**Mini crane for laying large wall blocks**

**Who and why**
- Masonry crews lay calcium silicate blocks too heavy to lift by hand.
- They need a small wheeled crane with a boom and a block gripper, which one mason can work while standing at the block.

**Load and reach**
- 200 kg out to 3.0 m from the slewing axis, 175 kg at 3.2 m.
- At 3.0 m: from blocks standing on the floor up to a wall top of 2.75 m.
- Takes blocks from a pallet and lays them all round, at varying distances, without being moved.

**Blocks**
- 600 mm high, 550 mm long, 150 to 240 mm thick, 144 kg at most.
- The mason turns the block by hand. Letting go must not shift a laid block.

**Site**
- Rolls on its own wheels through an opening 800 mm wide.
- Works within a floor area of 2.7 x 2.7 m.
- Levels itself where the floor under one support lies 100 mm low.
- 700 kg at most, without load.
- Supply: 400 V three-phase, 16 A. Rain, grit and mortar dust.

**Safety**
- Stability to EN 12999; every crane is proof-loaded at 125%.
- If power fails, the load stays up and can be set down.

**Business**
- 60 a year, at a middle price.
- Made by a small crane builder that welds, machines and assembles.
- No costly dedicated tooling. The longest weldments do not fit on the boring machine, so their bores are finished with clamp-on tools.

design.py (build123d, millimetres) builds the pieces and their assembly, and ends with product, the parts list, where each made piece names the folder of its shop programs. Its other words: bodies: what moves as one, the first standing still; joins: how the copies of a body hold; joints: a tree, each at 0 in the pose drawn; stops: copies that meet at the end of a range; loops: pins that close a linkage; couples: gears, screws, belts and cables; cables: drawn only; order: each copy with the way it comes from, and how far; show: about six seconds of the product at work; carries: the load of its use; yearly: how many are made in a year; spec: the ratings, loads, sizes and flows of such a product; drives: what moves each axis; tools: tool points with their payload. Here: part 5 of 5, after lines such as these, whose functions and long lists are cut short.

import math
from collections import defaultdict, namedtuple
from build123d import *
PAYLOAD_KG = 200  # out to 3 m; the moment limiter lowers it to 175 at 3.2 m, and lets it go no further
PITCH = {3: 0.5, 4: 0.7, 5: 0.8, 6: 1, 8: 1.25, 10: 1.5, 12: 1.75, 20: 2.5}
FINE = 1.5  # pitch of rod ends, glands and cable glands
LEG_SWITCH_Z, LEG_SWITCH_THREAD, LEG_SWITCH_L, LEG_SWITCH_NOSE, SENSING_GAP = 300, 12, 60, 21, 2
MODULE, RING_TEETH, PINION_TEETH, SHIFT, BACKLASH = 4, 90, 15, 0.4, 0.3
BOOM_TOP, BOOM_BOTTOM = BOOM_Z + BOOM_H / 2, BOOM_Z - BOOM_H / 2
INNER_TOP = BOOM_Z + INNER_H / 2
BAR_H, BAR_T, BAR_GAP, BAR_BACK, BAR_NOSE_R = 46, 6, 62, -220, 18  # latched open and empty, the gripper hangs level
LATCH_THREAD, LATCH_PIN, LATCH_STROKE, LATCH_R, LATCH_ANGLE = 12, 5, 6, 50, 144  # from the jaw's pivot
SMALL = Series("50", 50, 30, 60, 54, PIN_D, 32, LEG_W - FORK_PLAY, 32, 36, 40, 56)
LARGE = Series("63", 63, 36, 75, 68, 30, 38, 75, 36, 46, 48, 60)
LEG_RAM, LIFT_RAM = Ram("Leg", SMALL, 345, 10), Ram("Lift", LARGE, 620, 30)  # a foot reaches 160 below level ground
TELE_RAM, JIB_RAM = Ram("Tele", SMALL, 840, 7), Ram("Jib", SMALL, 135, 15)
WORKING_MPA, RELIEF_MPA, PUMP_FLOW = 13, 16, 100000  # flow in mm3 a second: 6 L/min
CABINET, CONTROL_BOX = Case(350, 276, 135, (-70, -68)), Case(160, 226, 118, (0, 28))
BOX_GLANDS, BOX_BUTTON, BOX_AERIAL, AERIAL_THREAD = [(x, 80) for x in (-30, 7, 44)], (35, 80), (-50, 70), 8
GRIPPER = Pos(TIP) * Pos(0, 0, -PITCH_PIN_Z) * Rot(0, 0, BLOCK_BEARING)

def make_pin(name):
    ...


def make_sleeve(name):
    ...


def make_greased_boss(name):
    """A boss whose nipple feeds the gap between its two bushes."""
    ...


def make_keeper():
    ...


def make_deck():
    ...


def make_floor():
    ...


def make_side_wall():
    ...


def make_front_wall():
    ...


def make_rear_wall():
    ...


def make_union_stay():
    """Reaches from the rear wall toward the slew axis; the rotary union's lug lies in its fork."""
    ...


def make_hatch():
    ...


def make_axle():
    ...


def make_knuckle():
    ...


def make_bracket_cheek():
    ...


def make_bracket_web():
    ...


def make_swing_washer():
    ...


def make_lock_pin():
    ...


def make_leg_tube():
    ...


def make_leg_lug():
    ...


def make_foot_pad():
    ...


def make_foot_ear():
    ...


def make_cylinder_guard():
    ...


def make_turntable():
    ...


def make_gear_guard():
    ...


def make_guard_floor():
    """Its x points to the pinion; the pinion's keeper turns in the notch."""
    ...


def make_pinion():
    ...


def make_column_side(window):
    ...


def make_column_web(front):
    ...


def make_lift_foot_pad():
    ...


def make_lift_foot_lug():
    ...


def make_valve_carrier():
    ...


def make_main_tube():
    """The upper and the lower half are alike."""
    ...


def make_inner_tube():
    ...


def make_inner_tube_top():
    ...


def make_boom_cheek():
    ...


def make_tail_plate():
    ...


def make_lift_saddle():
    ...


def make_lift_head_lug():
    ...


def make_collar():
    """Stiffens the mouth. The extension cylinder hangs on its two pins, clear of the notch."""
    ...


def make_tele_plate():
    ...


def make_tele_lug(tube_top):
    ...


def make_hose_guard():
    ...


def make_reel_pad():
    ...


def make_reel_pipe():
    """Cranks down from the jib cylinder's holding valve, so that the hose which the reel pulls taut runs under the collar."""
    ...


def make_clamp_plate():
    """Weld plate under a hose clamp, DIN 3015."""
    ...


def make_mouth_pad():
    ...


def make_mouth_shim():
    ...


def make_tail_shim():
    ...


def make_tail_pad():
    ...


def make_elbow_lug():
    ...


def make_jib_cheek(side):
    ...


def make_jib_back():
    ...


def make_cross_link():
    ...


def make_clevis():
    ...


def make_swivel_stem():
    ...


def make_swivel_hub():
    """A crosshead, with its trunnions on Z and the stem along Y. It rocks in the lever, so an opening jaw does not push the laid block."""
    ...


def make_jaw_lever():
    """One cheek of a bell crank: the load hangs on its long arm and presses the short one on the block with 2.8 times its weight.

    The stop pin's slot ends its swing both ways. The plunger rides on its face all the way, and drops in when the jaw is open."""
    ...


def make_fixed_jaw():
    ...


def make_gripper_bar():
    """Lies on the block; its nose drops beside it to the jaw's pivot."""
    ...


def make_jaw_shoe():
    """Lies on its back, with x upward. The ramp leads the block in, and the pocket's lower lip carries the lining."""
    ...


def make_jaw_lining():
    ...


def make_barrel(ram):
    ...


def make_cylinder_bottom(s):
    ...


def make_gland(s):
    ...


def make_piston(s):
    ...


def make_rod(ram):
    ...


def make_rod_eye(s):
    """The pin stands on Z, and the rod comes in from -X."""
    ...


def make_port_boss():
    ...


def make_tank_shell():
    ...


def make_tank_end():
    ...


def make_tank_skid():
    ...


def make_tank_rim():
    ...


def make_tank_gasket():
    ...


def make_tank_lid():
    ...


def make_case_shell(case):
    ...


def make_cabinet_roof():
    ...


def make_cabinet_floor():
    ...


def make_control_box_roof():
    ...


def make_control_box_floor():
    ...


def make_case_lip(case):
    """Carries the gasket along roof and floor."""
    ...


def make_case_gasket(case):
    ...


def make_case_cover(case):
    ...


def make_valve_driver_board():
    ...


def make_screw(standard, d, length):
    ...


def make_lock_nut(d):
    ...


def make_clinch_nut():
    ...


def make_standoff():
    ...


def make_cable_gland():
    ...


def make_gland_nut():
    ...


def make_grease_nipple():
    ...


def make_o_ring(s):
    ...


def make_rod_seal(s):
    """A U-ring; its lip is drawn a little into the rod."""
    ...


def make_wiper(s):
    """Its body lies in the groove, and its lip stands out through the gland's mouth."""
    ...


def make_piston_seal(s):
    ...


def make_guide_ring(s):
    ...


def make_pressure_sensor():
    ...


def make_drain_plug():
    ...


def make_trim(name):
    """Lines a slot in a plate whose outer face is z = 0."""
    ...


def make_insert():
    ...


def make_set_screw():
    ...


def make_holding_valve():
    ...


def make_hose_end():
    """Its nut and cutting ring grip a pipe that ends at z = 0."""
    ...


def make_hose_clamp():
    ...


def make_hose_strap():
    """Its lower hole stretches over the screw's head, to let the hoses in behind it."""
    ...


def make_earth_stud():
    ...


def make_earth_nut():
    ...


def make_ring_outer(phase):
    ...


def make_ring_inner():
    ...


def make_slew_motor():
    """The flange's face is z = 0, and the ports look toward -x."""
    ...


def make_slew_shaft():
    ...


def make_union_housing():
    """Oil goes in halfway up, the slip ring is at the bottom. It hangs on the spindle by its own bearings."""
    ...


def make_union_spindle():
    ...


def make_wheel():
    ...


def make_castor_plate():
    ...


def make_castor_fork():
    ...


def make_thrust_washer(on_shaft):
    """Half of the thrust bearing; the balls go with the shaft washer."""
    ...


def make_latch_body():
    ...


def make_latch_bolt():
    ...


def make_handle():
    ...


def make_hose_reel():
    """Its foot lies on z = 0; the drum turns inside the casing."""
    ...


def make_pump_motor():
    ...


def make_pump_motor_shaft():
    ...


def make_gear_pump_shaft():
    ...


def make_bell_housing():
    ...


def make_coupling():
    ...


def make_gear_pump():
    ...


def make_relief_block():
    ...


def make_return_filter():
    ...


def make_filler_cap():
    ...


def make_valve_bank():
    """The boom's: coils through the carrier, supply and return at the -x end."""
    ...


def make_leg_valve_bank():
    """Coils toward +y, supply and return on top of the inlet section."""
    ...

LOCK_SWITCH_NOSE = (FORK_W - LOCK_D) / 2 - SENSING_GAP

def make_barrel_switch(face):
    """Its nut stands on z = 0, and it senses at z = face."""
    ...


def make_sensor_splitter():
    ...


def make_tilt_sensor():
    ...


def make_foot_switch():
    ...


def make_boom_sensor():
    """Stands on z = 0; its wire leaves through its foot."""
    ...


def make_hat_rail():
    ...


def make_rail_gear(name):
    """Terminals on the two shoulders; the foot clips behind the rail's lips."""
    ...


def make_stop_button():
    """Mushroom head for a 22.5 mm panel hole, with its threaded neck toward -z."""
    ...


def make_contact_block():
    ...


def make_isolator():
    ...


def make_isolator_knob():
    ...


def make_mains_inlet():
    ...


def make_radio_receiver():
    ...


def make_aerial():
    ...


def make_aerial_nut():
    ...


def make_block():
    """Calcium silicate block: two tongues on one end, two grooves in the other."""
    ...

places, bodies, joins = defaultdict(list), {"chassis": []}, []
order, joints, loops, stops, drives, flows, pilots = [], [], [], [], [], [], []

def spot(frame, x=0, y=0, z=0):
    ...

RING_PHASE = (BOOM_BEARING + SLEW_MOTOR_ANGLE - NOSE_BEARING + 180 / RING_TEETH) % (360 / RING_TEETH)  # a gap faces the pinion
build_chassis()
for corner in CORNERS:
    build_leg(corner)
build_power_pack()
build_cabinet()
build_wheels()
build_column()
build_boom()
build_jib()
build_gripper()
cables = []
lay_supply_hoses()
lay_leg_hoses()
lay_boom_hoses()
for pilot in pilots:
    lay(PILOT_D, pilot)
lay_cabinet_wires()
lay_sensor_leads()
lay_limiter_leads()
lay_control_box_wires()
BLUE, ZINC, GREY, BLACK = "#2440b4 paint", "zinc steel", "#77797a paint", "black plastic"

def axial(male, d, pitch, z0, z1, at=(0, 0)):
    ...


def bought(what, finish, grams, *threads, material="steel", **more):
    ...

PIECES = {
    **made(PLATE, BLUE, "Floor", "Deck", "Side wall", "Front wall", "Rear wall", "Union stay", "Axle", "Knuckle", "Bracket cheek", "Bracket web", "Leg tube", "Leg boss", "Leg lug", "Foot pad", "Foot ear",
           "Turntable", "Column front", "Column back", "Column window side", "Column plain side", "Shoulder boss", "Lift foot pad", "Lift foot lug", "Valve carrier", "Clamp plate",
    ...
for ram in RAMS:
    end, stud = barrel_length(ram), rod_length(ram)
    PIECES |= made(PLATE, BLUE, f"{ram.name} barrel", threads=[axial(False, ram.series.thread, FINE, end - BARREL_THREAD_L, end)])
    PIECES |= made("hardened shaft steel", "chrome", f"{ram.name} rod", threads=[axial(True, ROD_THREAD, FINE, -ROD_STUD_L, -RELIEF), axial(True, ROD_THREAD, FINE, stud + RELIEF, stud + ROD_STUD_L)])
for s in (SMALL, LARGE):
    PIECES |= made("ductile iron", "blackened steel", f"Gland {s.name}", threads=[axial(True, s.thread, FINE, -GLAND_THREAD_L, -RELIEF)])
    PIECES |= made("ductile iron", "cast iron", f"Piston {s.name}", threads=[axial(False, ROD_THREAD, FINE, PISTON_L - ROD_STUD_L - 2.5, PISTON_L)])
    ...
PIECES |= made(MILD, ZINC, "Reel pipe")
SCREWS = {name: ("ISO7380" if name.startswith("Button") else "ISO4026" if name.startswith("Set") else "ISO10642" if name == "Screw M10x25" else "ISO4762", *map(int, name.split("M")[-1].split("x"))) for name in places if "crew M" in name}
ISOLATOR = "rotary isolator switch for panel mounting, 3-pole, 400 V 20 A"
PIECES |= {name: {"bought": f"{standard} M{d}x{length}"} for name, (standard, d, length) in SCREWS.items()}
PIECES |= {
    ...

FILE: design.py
    "Safety relay": bought("two-channel safety relay 24 V", "yellow plastic", 190, material="PA6"),
    "Contactor": bought("contactor 400 V 9 A, coil 24 V", "light grey plastic", 350, material="PA6"),
    "Motor breaker": bought("motor protection breaker 4 to 6.3 A", "light grey plastic", 280, material="PA6"),
    "Residual-current device": bought("residual-current breaker with fuse function, 4-pole, 16 A, 30 mA", "light grey plastic", 380, material="PA6"),
    "Stop button": bought("emergency stop button 22 mm, twist to release", "red plastic", 40, axial(True, 22, FINE, 0, -14), material="PA6"),
    "Contact block": bought("switch block with two NC contacts 24 V 6 A", BLACK, 40, axial(False, 22, FINE, 0, 14), material="PA6"),
    "Isolator knob": bought(ISOLATOR, "red plastic", 30, material="PA6"),
    "Isolator": bought(ISOLATOR, "yellow plastic", 130, material="PA6"),
    "Mains inlet": bought("appliance inlet IEC 60309 with phase inverter, 400 V 16 A, 3P + N + E", "red plastic", 160, material="PA6"),
    "Radio receiver": bought("crane radio receiver module 24 V, with RS-485 output, two-channel stop output and its belt transmitter", "light grey plastic", 140, material="ABS"),
    "Aerial": bought("stub aerial 433 MHz, M8", BLACK, 20, axial(True, AERIAL_THREAD, PITCH[8], 0, -10), material="PA6"),
    "Aerial nut": {"bought": "ISO4035 M8"},
    "Grey handle": bought("bow handle 140, through-screwed", "light grey plastic", 90, material="PA6-GF30"),
    "Black handle": bought("bow handle 140, through-screwed, black", BLACK, 90, material="PA6-GF30"),
    "Thrust bearing race": bought("thrust ball bearing 51102", "steel", 9),
    "Thrust bearing balls": bought("thrust ball bearing 51102", "steel", 14),
    "Latch body": bought("index plunger M12 x 1.5 with rest position", ZINC, 20, axial(True, LATCH_THREAD, FINE, 0, -BAR_T)),
    "Latch bolt": bought("index plunger M12 x 1.5 with rest position", ZINC, 15),
    "Block": bought("calcium silicate block 550 x 240 x 600", "#eceaf0 paint", 144000, material="calcium silicate", prop=True),
}


def copies(name, piece):
    return [at * piece for at in places[name]]


if __name__ == "__main__":
    assembly = Compound(children=[
        *copies("Floor", make_floor()),  # Floor
        *copies("Axle", make_axle()),  # Axle
        *copies("Side wall", make_side_wall()),  # Side wall
        *copies("Front wall", make_front_wall()),  # Front wall
        *copies("Rear wall", make_rear_wall()),  # Rear wall
        *copies("Union stay", make_union_stay()),  # Union stay
        *copies("Deck", make_deck()),  # Deck
        *copies("Deck slot trim", make_trim("Deck slot trim")),  # Deck slot trim
        *copies("Side window trim", make_trim("Side window trim")),  # Side window trim
        *copies("Wheel", make_wheel()),  # Wheel
        *copies("Keeper", make_keeper()),  # Keeper
        *copies("Screw M10x25", make_screw(*SCREWS["Screw M10x25"])),  # Screw M10x25
        *copies("Castor plate", make_castor_plate()),  # Castor plate
        *copies("Castor wheel", make_castor_fork()),  # Castor wheel
        *copies("Screw M8x14", make_screw(*SCREWS["Screw M8x14"])),  # Screw M8x14
        *copies("Sensor splitter", make_sensor_splitter()),  # Sensor splitter
        *copies("Screw M5x35", make_screw(*SCREWS["Screw M5x35"])),  # Screw M5x35
        *copies("Tilt sensor", make_tilt_sensor()),  # Tilt sensor
        *copies("Leg valve bank", make_leg_valve_bank()),  # Leg valve bank
        *copies("Screw M8x40", make_screw(*SCREWS["Screw M8x40"])),  # Screw M8x40
        *copies("Leg switch", make_barrel_switch(LEG_SWITCH_NOSE)),  # Leg switch
        *copies("Hatch", make_hatch()),  # Hatch
        *copies("Button screw M6x10", make_screw(*SCREWS["Button screw M6x10"])),  # Button screw M6x10
        *copies("Bracket web", make_bracket_web()),  # Bracket web
        *copies("Knuckle", make_knuckle()),  # Knuckle
        *copies("Bracket cheek", make_bracket_cheek()),  # Bracket cheek
        *copies("Lock switch", make_barrel_switch(-LOCK_SWITCH_NOSE)),  # Lock switch
        *copies("Hose strap", make_hose_strap()),  # Hose strap
        *copies("Swing washer", make_swing_washer()),  # Swing washer
        *copies("Swing pin", make_pin("Swing pin")),  # Swing pin
        *copies("Nut M20", make_lock_nut(20)),  # Nut M20
        *copies("Lock pin", make_lock_pin()),  # Lock pin
        *copies("Leg tube", make_leg_tube()),  # Leg tube
        *copies("Leg boss", make_sleeve("Leg boss")),  # Leg boss
        *copies("Leg lug", make_leg_lug()),  # Leg lug
        *copies("Bush 25", make_sleeve("Bush 25")),  # Bush 25
        *copies("Foot switch", make_foot_switch()),  # Foot switch
        *copies("Button screw M5x12", make_screw(*SCREWS["Button screw M5x12"])),  # Button screw M5x12
        *copies("Fork pin", make_pin("Fork pin")),  # Fork pin
        *copies("Foot pad", make_foot_pad()),  # Foot pad
        *copies("Foot ear", make_foot_ear()),  # Foot ear
        *copies("Leg barrel", make_barrel(LEG_RAM)),  # Leg barrel
        *copies("Cylinder bottom 50", make_cylinder_bottom(SMALL)),  # Cylinder bottom 50
        *copies("Port boss", make_port_boss()),  # Port boss
        *copies("Piston 50", make_piston(SMALL)),  # Piston 50
        *copies("Piston seal 50", make_piston_seal(SMALL)),  # Piston seal 50
        *copies("Guide ring 50", make_guide_ring(SMALL)),  # Guide ring 50
        *copies("Leg rod", make_rod(LEG_RAM)),  # Leg rod
        *copies("Gland 50", make_gland(SMALL)),  # Gland 50
        *copies("Gland ring 50", make_o_ring(SMALL)),  # Gland ring 50
        *copies("Rod seal 50", make_rod_seal(SMALL)),  # Rod seal 50
        *copies("Wiper 50", make_wiper(SMALL)),  # Wiper 50
        *copies("Rod eye 50", make_rod_eye(SMALL)),  # Rod eye 50
        *copies("Holding valve", make_holding_valve()),  # Holding valve
        *copies("Leg eye pin", make_pin("Leg eye pin")),  # Leg eye pin
        *copies("Cylinder guard", make_cylinder_guard()),  # Cylinder guard
        *copies("Screw M8x12", make_screw(*SCREWS["Screw M8x12"])),  # Screw M8x12
        *copies("Tank shell", make_tank_shell()),  # Tank shell
        *copies("Tank end", make_tank_end()),  # Tank end
        *copies("Tank rim", make_tank_rim()),  # Tank rim
        *copies("Tank skid", make_tank_skid()),  # Tank skid
        *copies("Drain plug", make_drain_plug()),  # Drain plug
        *copies("Screw M8x35", make_screw(*SCREWS["Screw M8x35"])),  # Screw M8x35
        *copies("Tank gasket", make_tank_gasket()),  # Tank gasket
        *copies("Tank lid", make_tank_lid()),  # Tank lid
        *copies("Bell housing", make_bell_housing()),  # Bell housing
        *copies("Gear pump", make_gear_pump()),  # Gear pump
        *copies("Gear pump shaft", make_gear_pump_shaft()),  # Gear pump shaft
        *copies("Screw M8x90", make_screw(*SCREWS["Screw M8x90"])),  # Screw M8x90
        *copies("Coupling", make_coupling()),  # Coupling
        *copies("Pump motor", make_pump_motor()),  # Pump motor
        *copies("Pump motor shaft", make_pump_motor_shaft()),  # Pump motor shaft
        *copies("Screw M8x100", make_screw(*SCREWS["Screw M8x100"])),  # Screw M8x100
        *copies("Relief block", make_relief_block()),  # Relief block
        *copies("Screw M6x60", make_screw(*SCREWS["Screw M6x60"])),  # Screw M6x60
        *copies("Return filter", make_return_filter()),  # Return filter
        *copies("Screw M6x16", make_screw(*SCREWS["Screw M6x16"])),  # Screw M6x16
        *copies("Filler cap", make_filler_cap()),  # Filler cap
        *copies("Cabinet shell", make_case_shell(CABINET)),  # Cabinet shell
        *copies("Clinch nut", make_clinch_nut()),  # Clinch nut
        *copies("Cabinet roof", make_cabinet_roof()),  # Cabinet roof
        *copies("Cabinet floor", make_cabinet_floor()),  # Cabinet floor
        *copies("Cabinet lip", make_case_lip(CABINET)),  # Cabinet lip
        *copies("Standoff", make_standoff()),  # Standoff
        *copies("Valve driver board", make_valve_driver_board()),  # Valve driver board
        *copies("Screw M3x8", make_screw(*SCREWS["Screw M3x8"])),  # Screw M3x8
        *copies("Earth stud", make_earth_stud()),  # Earth stud
        *copies("Earth nut", make_earth_nut()),  # Earth nut
        *copies("Hat rail", make_hat_rail()),  # Hat rail
        *copies("Button screw M5x6", make_screw(*SCREWS["Button screw M5x6"])),  # Button screw M5x6
        *copies("Power supply", make_rail_gear("Power supply")),  # Power supply
        *copies("Safety relay", make_rail_gear("Safety relay")),  # Safety relay
        *copies("Contactor", make_rail_gear("Contactor")),  # Contactor
        *copies("Motor breaker", make_rail_gear("Motor breaker")),  # Motor breaker
        *copies("Residual-current device", make_rail_gear("Residual-current device")),  # Residual-current device
        *copies("Cable gland", make_cable_gland()),  # Cable gland
        *copies("Gland nut", make_gland_nut()),  # Gland nut
        *copies("Stop button", make_stop_button()),  # Stop button
        *copies("Contact block", make_contact_block()),  # Contact block
        *copies("Screw M5x30", make_screw(*SCREWS["Screw M5x30"])),  # Screw M5x30
        *copies("Cabinet cover", make_case_cover(CABINET)),  # Cabinet cover
        *copies("Cabinet gasket", make_case_gasket(CABINET)),  # Cabinet gasket
        *copies("Mains inlet", make_mains_inlet()),  # Mains inlet
        *copies("Isolator", make_isolator()),  # Isolator
        *copies("Isolator knob", make_isolator_knob()),  # Isolator knob
        *copies("Button screw M5x10", make_screw(*SCREWS["Button screw M5x10"])),  # Button screw M5x10
        *copies("Button screw M5x8", make_screw(*SCREWS["Button screw M5x8"])),  # Button screw M5x8
        *copies("Slewing ring outer", make_ring_outer(RING_PHASE)),  # Slewing ring outer
        *copies("Slewing ring inner", make_ring_inner()),  # Slewing ring inner
        *copies("Screw M12x45", make_screw(*SCREWS["Screw M12x45"])),  # Screw M12x45
        *copies("Turntable", make_turntable()),  # Turntable
        *copies("Gear guard", make_gear_guard()),  # Gear guard
        *copies("Guard floor", make_guard_floor()),  # Guard floor
        *copies("Column front", make_column_web(True)),  # Column front
        *copies("Column back", make_column_web(False)),  # Column back
        *copies("Column window side", make_column_side(True)),  # Column window side
        *copies("Column plain side", make_column_side(False)),  # Column plain side
        *copies("Shoulder boss", make_greased_boss("Shoulder boss")),  # Shoulder boss
        *copies("Lift foot pad", make_lift_foot_pad()),  # Lift foot pad
        *copies("Lift foot lug", make_lift_foot_lug()),  # Lift foot lug
        *copies("Clamp plate", make_clamp_plate()),  # Clamp plate
        *copies("Valve carrier", make_valve_carrier()),  # Valve carrier
        *copies("Bush 35", make_sleeve("Bush 35")),  # Bush 35
        *copies("Grease nipple", make_grease_nipple()),  # Grease nipple
        *copies("Column window trim", make_trim("Column window trim")),  # Column window trim
        *copies("Screw M12x60", make_screw(*SCREWS["Screw M12x60"])),  # Screw M12x60
        *copies("Rotary union spindle", make_union_spindle()),  # Rotary union spindle
        *copies("Rotary union housing", make_union_housing()),  # Rotary union housing
        *copies("Screw M6x25", make_screw(*SCREWS["Screw M6x25"])),  # Screw M6x25
        *copies("Slew motor", make_slew_motor()),  # Slew motor
        *copies("Slew motor shaft", make_slew_shaft()),  # Slew motor shaft
        *copies("Pinion", make_pinion()),  # Pinion
        *copies("Screw M12x30", make_screw(*SCREWS["Screw M12x30"])),  # Screw M12x30
        *copies("Hose clamp", make_hose_clamp()),  # Hose clamp
        *copies("Screw M6x30", make_screw(*SCREWS["Screw M6x30"])),  # Screw M6x30
        *copies("Valve bank", make_valve_bank()),  # Valve bank
        *copies("Screw M8x20", make_screw(*SCREWS["Screw M8x20"])),  # Screw M8x20
        *copies("Control box shell", make_case_shell(CONTROL_BOX)),  # Control box shell
        *copies("Control box roof", make_control_box_roof()),  # Control box roof
        *copies("Control box floor", make_control_box_floor()),  # Control box floor
        *copies("Control box lip", make_case_lip(CONTROL_BOX)),  # Control box lip
        *copies("Radio receiver", make_radio_receiver()),  # Radio receiver
        *copies("Button screw M6x8", make_screw(*SCREWS["Button screw M6x8"])),  # Button screw M6x8
        *copies("Aerial", make_aerial()),  # Aerial
        *copies("Aerial nut", make_aerial_nut()),  # Aerial nut
        *copies("Control box cover", make_case_cover(CONTROL_BOX)),  # Control box cover
        *copies("Control box gasket", make_case_gasket(CONTROL_BOX)),  # Control box gasket
        *copies("Main tube", make_main_tube()),  # Main tube
        *copies("Tail plate", make_tail_plate()),  # Tail plate
        *copies("Collar", make_collar()),  # Collar
        *copies("Boom cheek", make_boom_cheek()),  # Boom cheek
        *copies("Shoulder ring", make_sleeve("Shoulder ring")),  # Shoulder ring
        *copies("Lift saddle", make_lift_saddle()),  # Lift saddle
        *copies("Lift head lug", make_lift_head_lug()),  # Lift head lug
        *copies("Reel pad", make_reel_pad()),  # Reel pad
        *copies("Tele plate", make_tele_plate()),  # Tele plate
        *copies("Tele foot lug", make_tele_lug(BOOM_TOP)),  # Tele foot lug
        *copies("Hose guard", make_hose_guard()),  # Hose guard
        *copies("Boom sensor", make_boom_sensor()),  # Boom sensor
        *copies("Shoulder pin", make_pin("Shoulder pin")),  # Shoulder pin
        *copies("Lift barrel", make_barrel(LIFT_RAM)),  # Lift barrel
        *copies("Cylinder bottom 63", make_cylinder_bottom(LARGE)),  # Cylinder bottom 63
        *copies("Bush 30", make_sleeve("Bush 30")),  # Bush 30
        *copies("Piston 63", make_piston(LARGE)),  # Piston 63
        *copies("Piston seal 63", make_piston_seal(LARGE)),  # Piston seal 63
        *copies("Guide ring 63", make_guide_ring(LARGE)),  # Guide ring 63
        *copies("Lift rod", make_rod(LIFT_RAM)),  # Lift rod
        *copies("Gland 63", make_gland(LARGE)),  # Gland 63
        *copies("Gland ring 63", make_o_ring(LARGE)),  # Gland ring 63
        *copies("Rod seal 63", make_rod_seal(LARGE)),  # Rod seal 63
        *copies("Wiper 63", make_wiper(LARGE)),  # Wiper 63
        *copies("Rod eye 63", make_rod_eye(LARGE)),  # Rod eye 63
        *copies("Pressure sensor", make_pressure_sensor()),  # Pressure sensor
        *copies("Lift pin", make_pin("Lift pin")),  # Lift pin
        *copies("Inner tube", make_inner_tube()),  # Inner tube
        *copies("Inner tube top", make_inner_tube_top()),  # Inner tube top
        *copies("Elbow lug", make_elbow_lug()),  # Elbow lug
        *copies("Elbow boss", make_greased_boss("Elbow boss")),  # Elbow boss
        *copies("Stub boss", make_sleeve("Stub boss")),  # Stub boss
        *copies("Tele head lug", make_tele_lug(INNER_TOP)),  # Tele head lug
        *copies("Tail shim", make_tail_shim()),  # Tail shim
        *copies("Tail pad", make_tail_pad()),  # Tail pad
        *copies("Mouth pad", make_mouth_pad()),  # Mouth pad
        *copies("Insert", make_insert()),  # Insert
        *copies("Mouth shim", make_mouth_shim()),  # Mouth shim
        *copies("Screw M6x12", make_screw(*SCREWS["Screw M6x12"])),  # Screw M6x12
        *copies("Tele barrel", make_barrel(TELE_RAM)),  # Tele barrel
        *copies("Tele rod", make_rod(TELE_RAM)),  # Tele rod
        *copies("Hose reel", make_hose_reel()),  # Hose reel
        *copies("Jib barrel", make_barrel(JIB_RAM)),  # Jib barrel
        *copies("Jib rod", make_rod(JIB_RAM)),  # Jib rod
        *copies("Jib cylinder pin", make_pin("Jib cylinder pin")),  # Jib cylinder pin
        *copies("Reel pipe", make_reel_pipe()),  # Reel pipe
        *copies("Hose end", make_hose_end()),  # Hose end
        *copies("Jib back", make_jib_back()),  # Jib back
        *copies("Jib left cheek", make_jib_cheek(1)),  # Jib left cheek
        *copies("Jib right cheek", make_jib_cheek(-1)),  # Jib right cheek
        *copies("Jib pin", make_pin("Jib pin")),  # Jib pin
        *copies("Grey handle", make_handle()),  # Grey handle
        *copies("Screw M6x20", make_screw(*SCREWS["Screw M6x20"])),  # Screw M6x20
        *copies("Black handle", make_handle()),  # Black handle
        *copies("Jaw lever", make_jaw_lever()),  # Jaw lever
        *copies("Swivel hub", make_swivel_hub()),  # Swivel hub
        *copies("Jaw boss", make_sleeve("Jaw boss")),  # Jaw boss
        *copies("Jaw shoe", make_jaw_shoe()),  # Jaw shoe
        *copies("Jaw lining", make_jaw_lining()),  # Jaw lining
        *copies("Shoe boss", make_sleeve("Shoe boss")),  # Shoe boss
        *copies("Lever spacer", make_sleeve("Lever spacer")),  # Lever spacer
        *copies("Shoe pin", make_pin("Shoe pin")),  # Shoe pin
        *copies("Thrust bearing race", make_thrust_washer(False)),  # Thrust bearing race
        *copies("Thrust bearing balls", make_thrust_washer(True)),  # Thrust bearing balls
        *copies("Swivel stem", make_swivel_stem()),  # Swivel stem
        *copies("Clevis", make_clevis()),  # Clevis
        *copies("Set screw M5x12", make_set_screw()),  # Set screw M5x12
        *copies("Fixed jaw", make_fixed_jaw()),  # Fixed jaw
        *copies("Gripper bar", make_gripper_bar()),  # Gripper bar
        *copies("Jaw pin", make_pin("Jaw pin")),  # Jaw pin
        *copies("Nut M10", make_lock_nut(10)),  # Nut M10
        *copies("Latch body", make_latch_body()),  # Latch body
        *copies("Latch bolt", make_latch_bolt()),  # Latch bolt
        *copies("Cross link", make_cross_link()),  # Cross link
        *copies("Clevis pin", make_pin("Clevis pin")),  # Clevis pin
        *copies("Tip pin", make_pin("Tip pin")),  # Tip pin
        *copies("Block", make_block()),  # Block
    ])

product = {
    "name": "Block-laying mini crane",
    "yearly": 60,
    "pieces": PIECES,
    "bodies": bodies,
    "joins": joins,
    "joints": joints,
    "stops": stops,
    "loops": loops,
    "couples": [{"follows": "pinion", "drive": "slew", "ratio": RING_TEETH / PINION_TEETH, "between": ["Pinion-1", "Slewing ring outer-1"]}],
    "drives": drives,
    "tools": [{"on": "Swivel hub-1", "at": spot(GRIPPER), "payload_kg": PAYLOAD_KG}],
    "cables": cables,
    "order": order,
    "show": [
        {"move": {"shoulder": 22, "elbow": -22}, "seconds": 1.2},
        {"move": {"slew": -100, "extension": 500, "swivel": 90}, "seconds": 1.6},
        {"move": {"shoulder": -7.4, "elbow": 7.4}, "seconds": 1.4},
        {"move": {"shoulder": 0, "elbow": 0}, "seconds": 0.5},
        {"move": {"slew": 0, "extension": 0, "swivel": 0}, "seconds": 1.6},
    ],
    "carries": [{"on": ["Swivel hub-1"], "newtons": 10 * PAYLOAD_KG}],
    "spec": {
        "grams": 575000,
        "volts": 400,
        "watts": 2400,
        "loads": [{"in": "Lift barrel-1", "bar": 10 * RELIEF_MPA}],
        "flows": flows,
    },
}
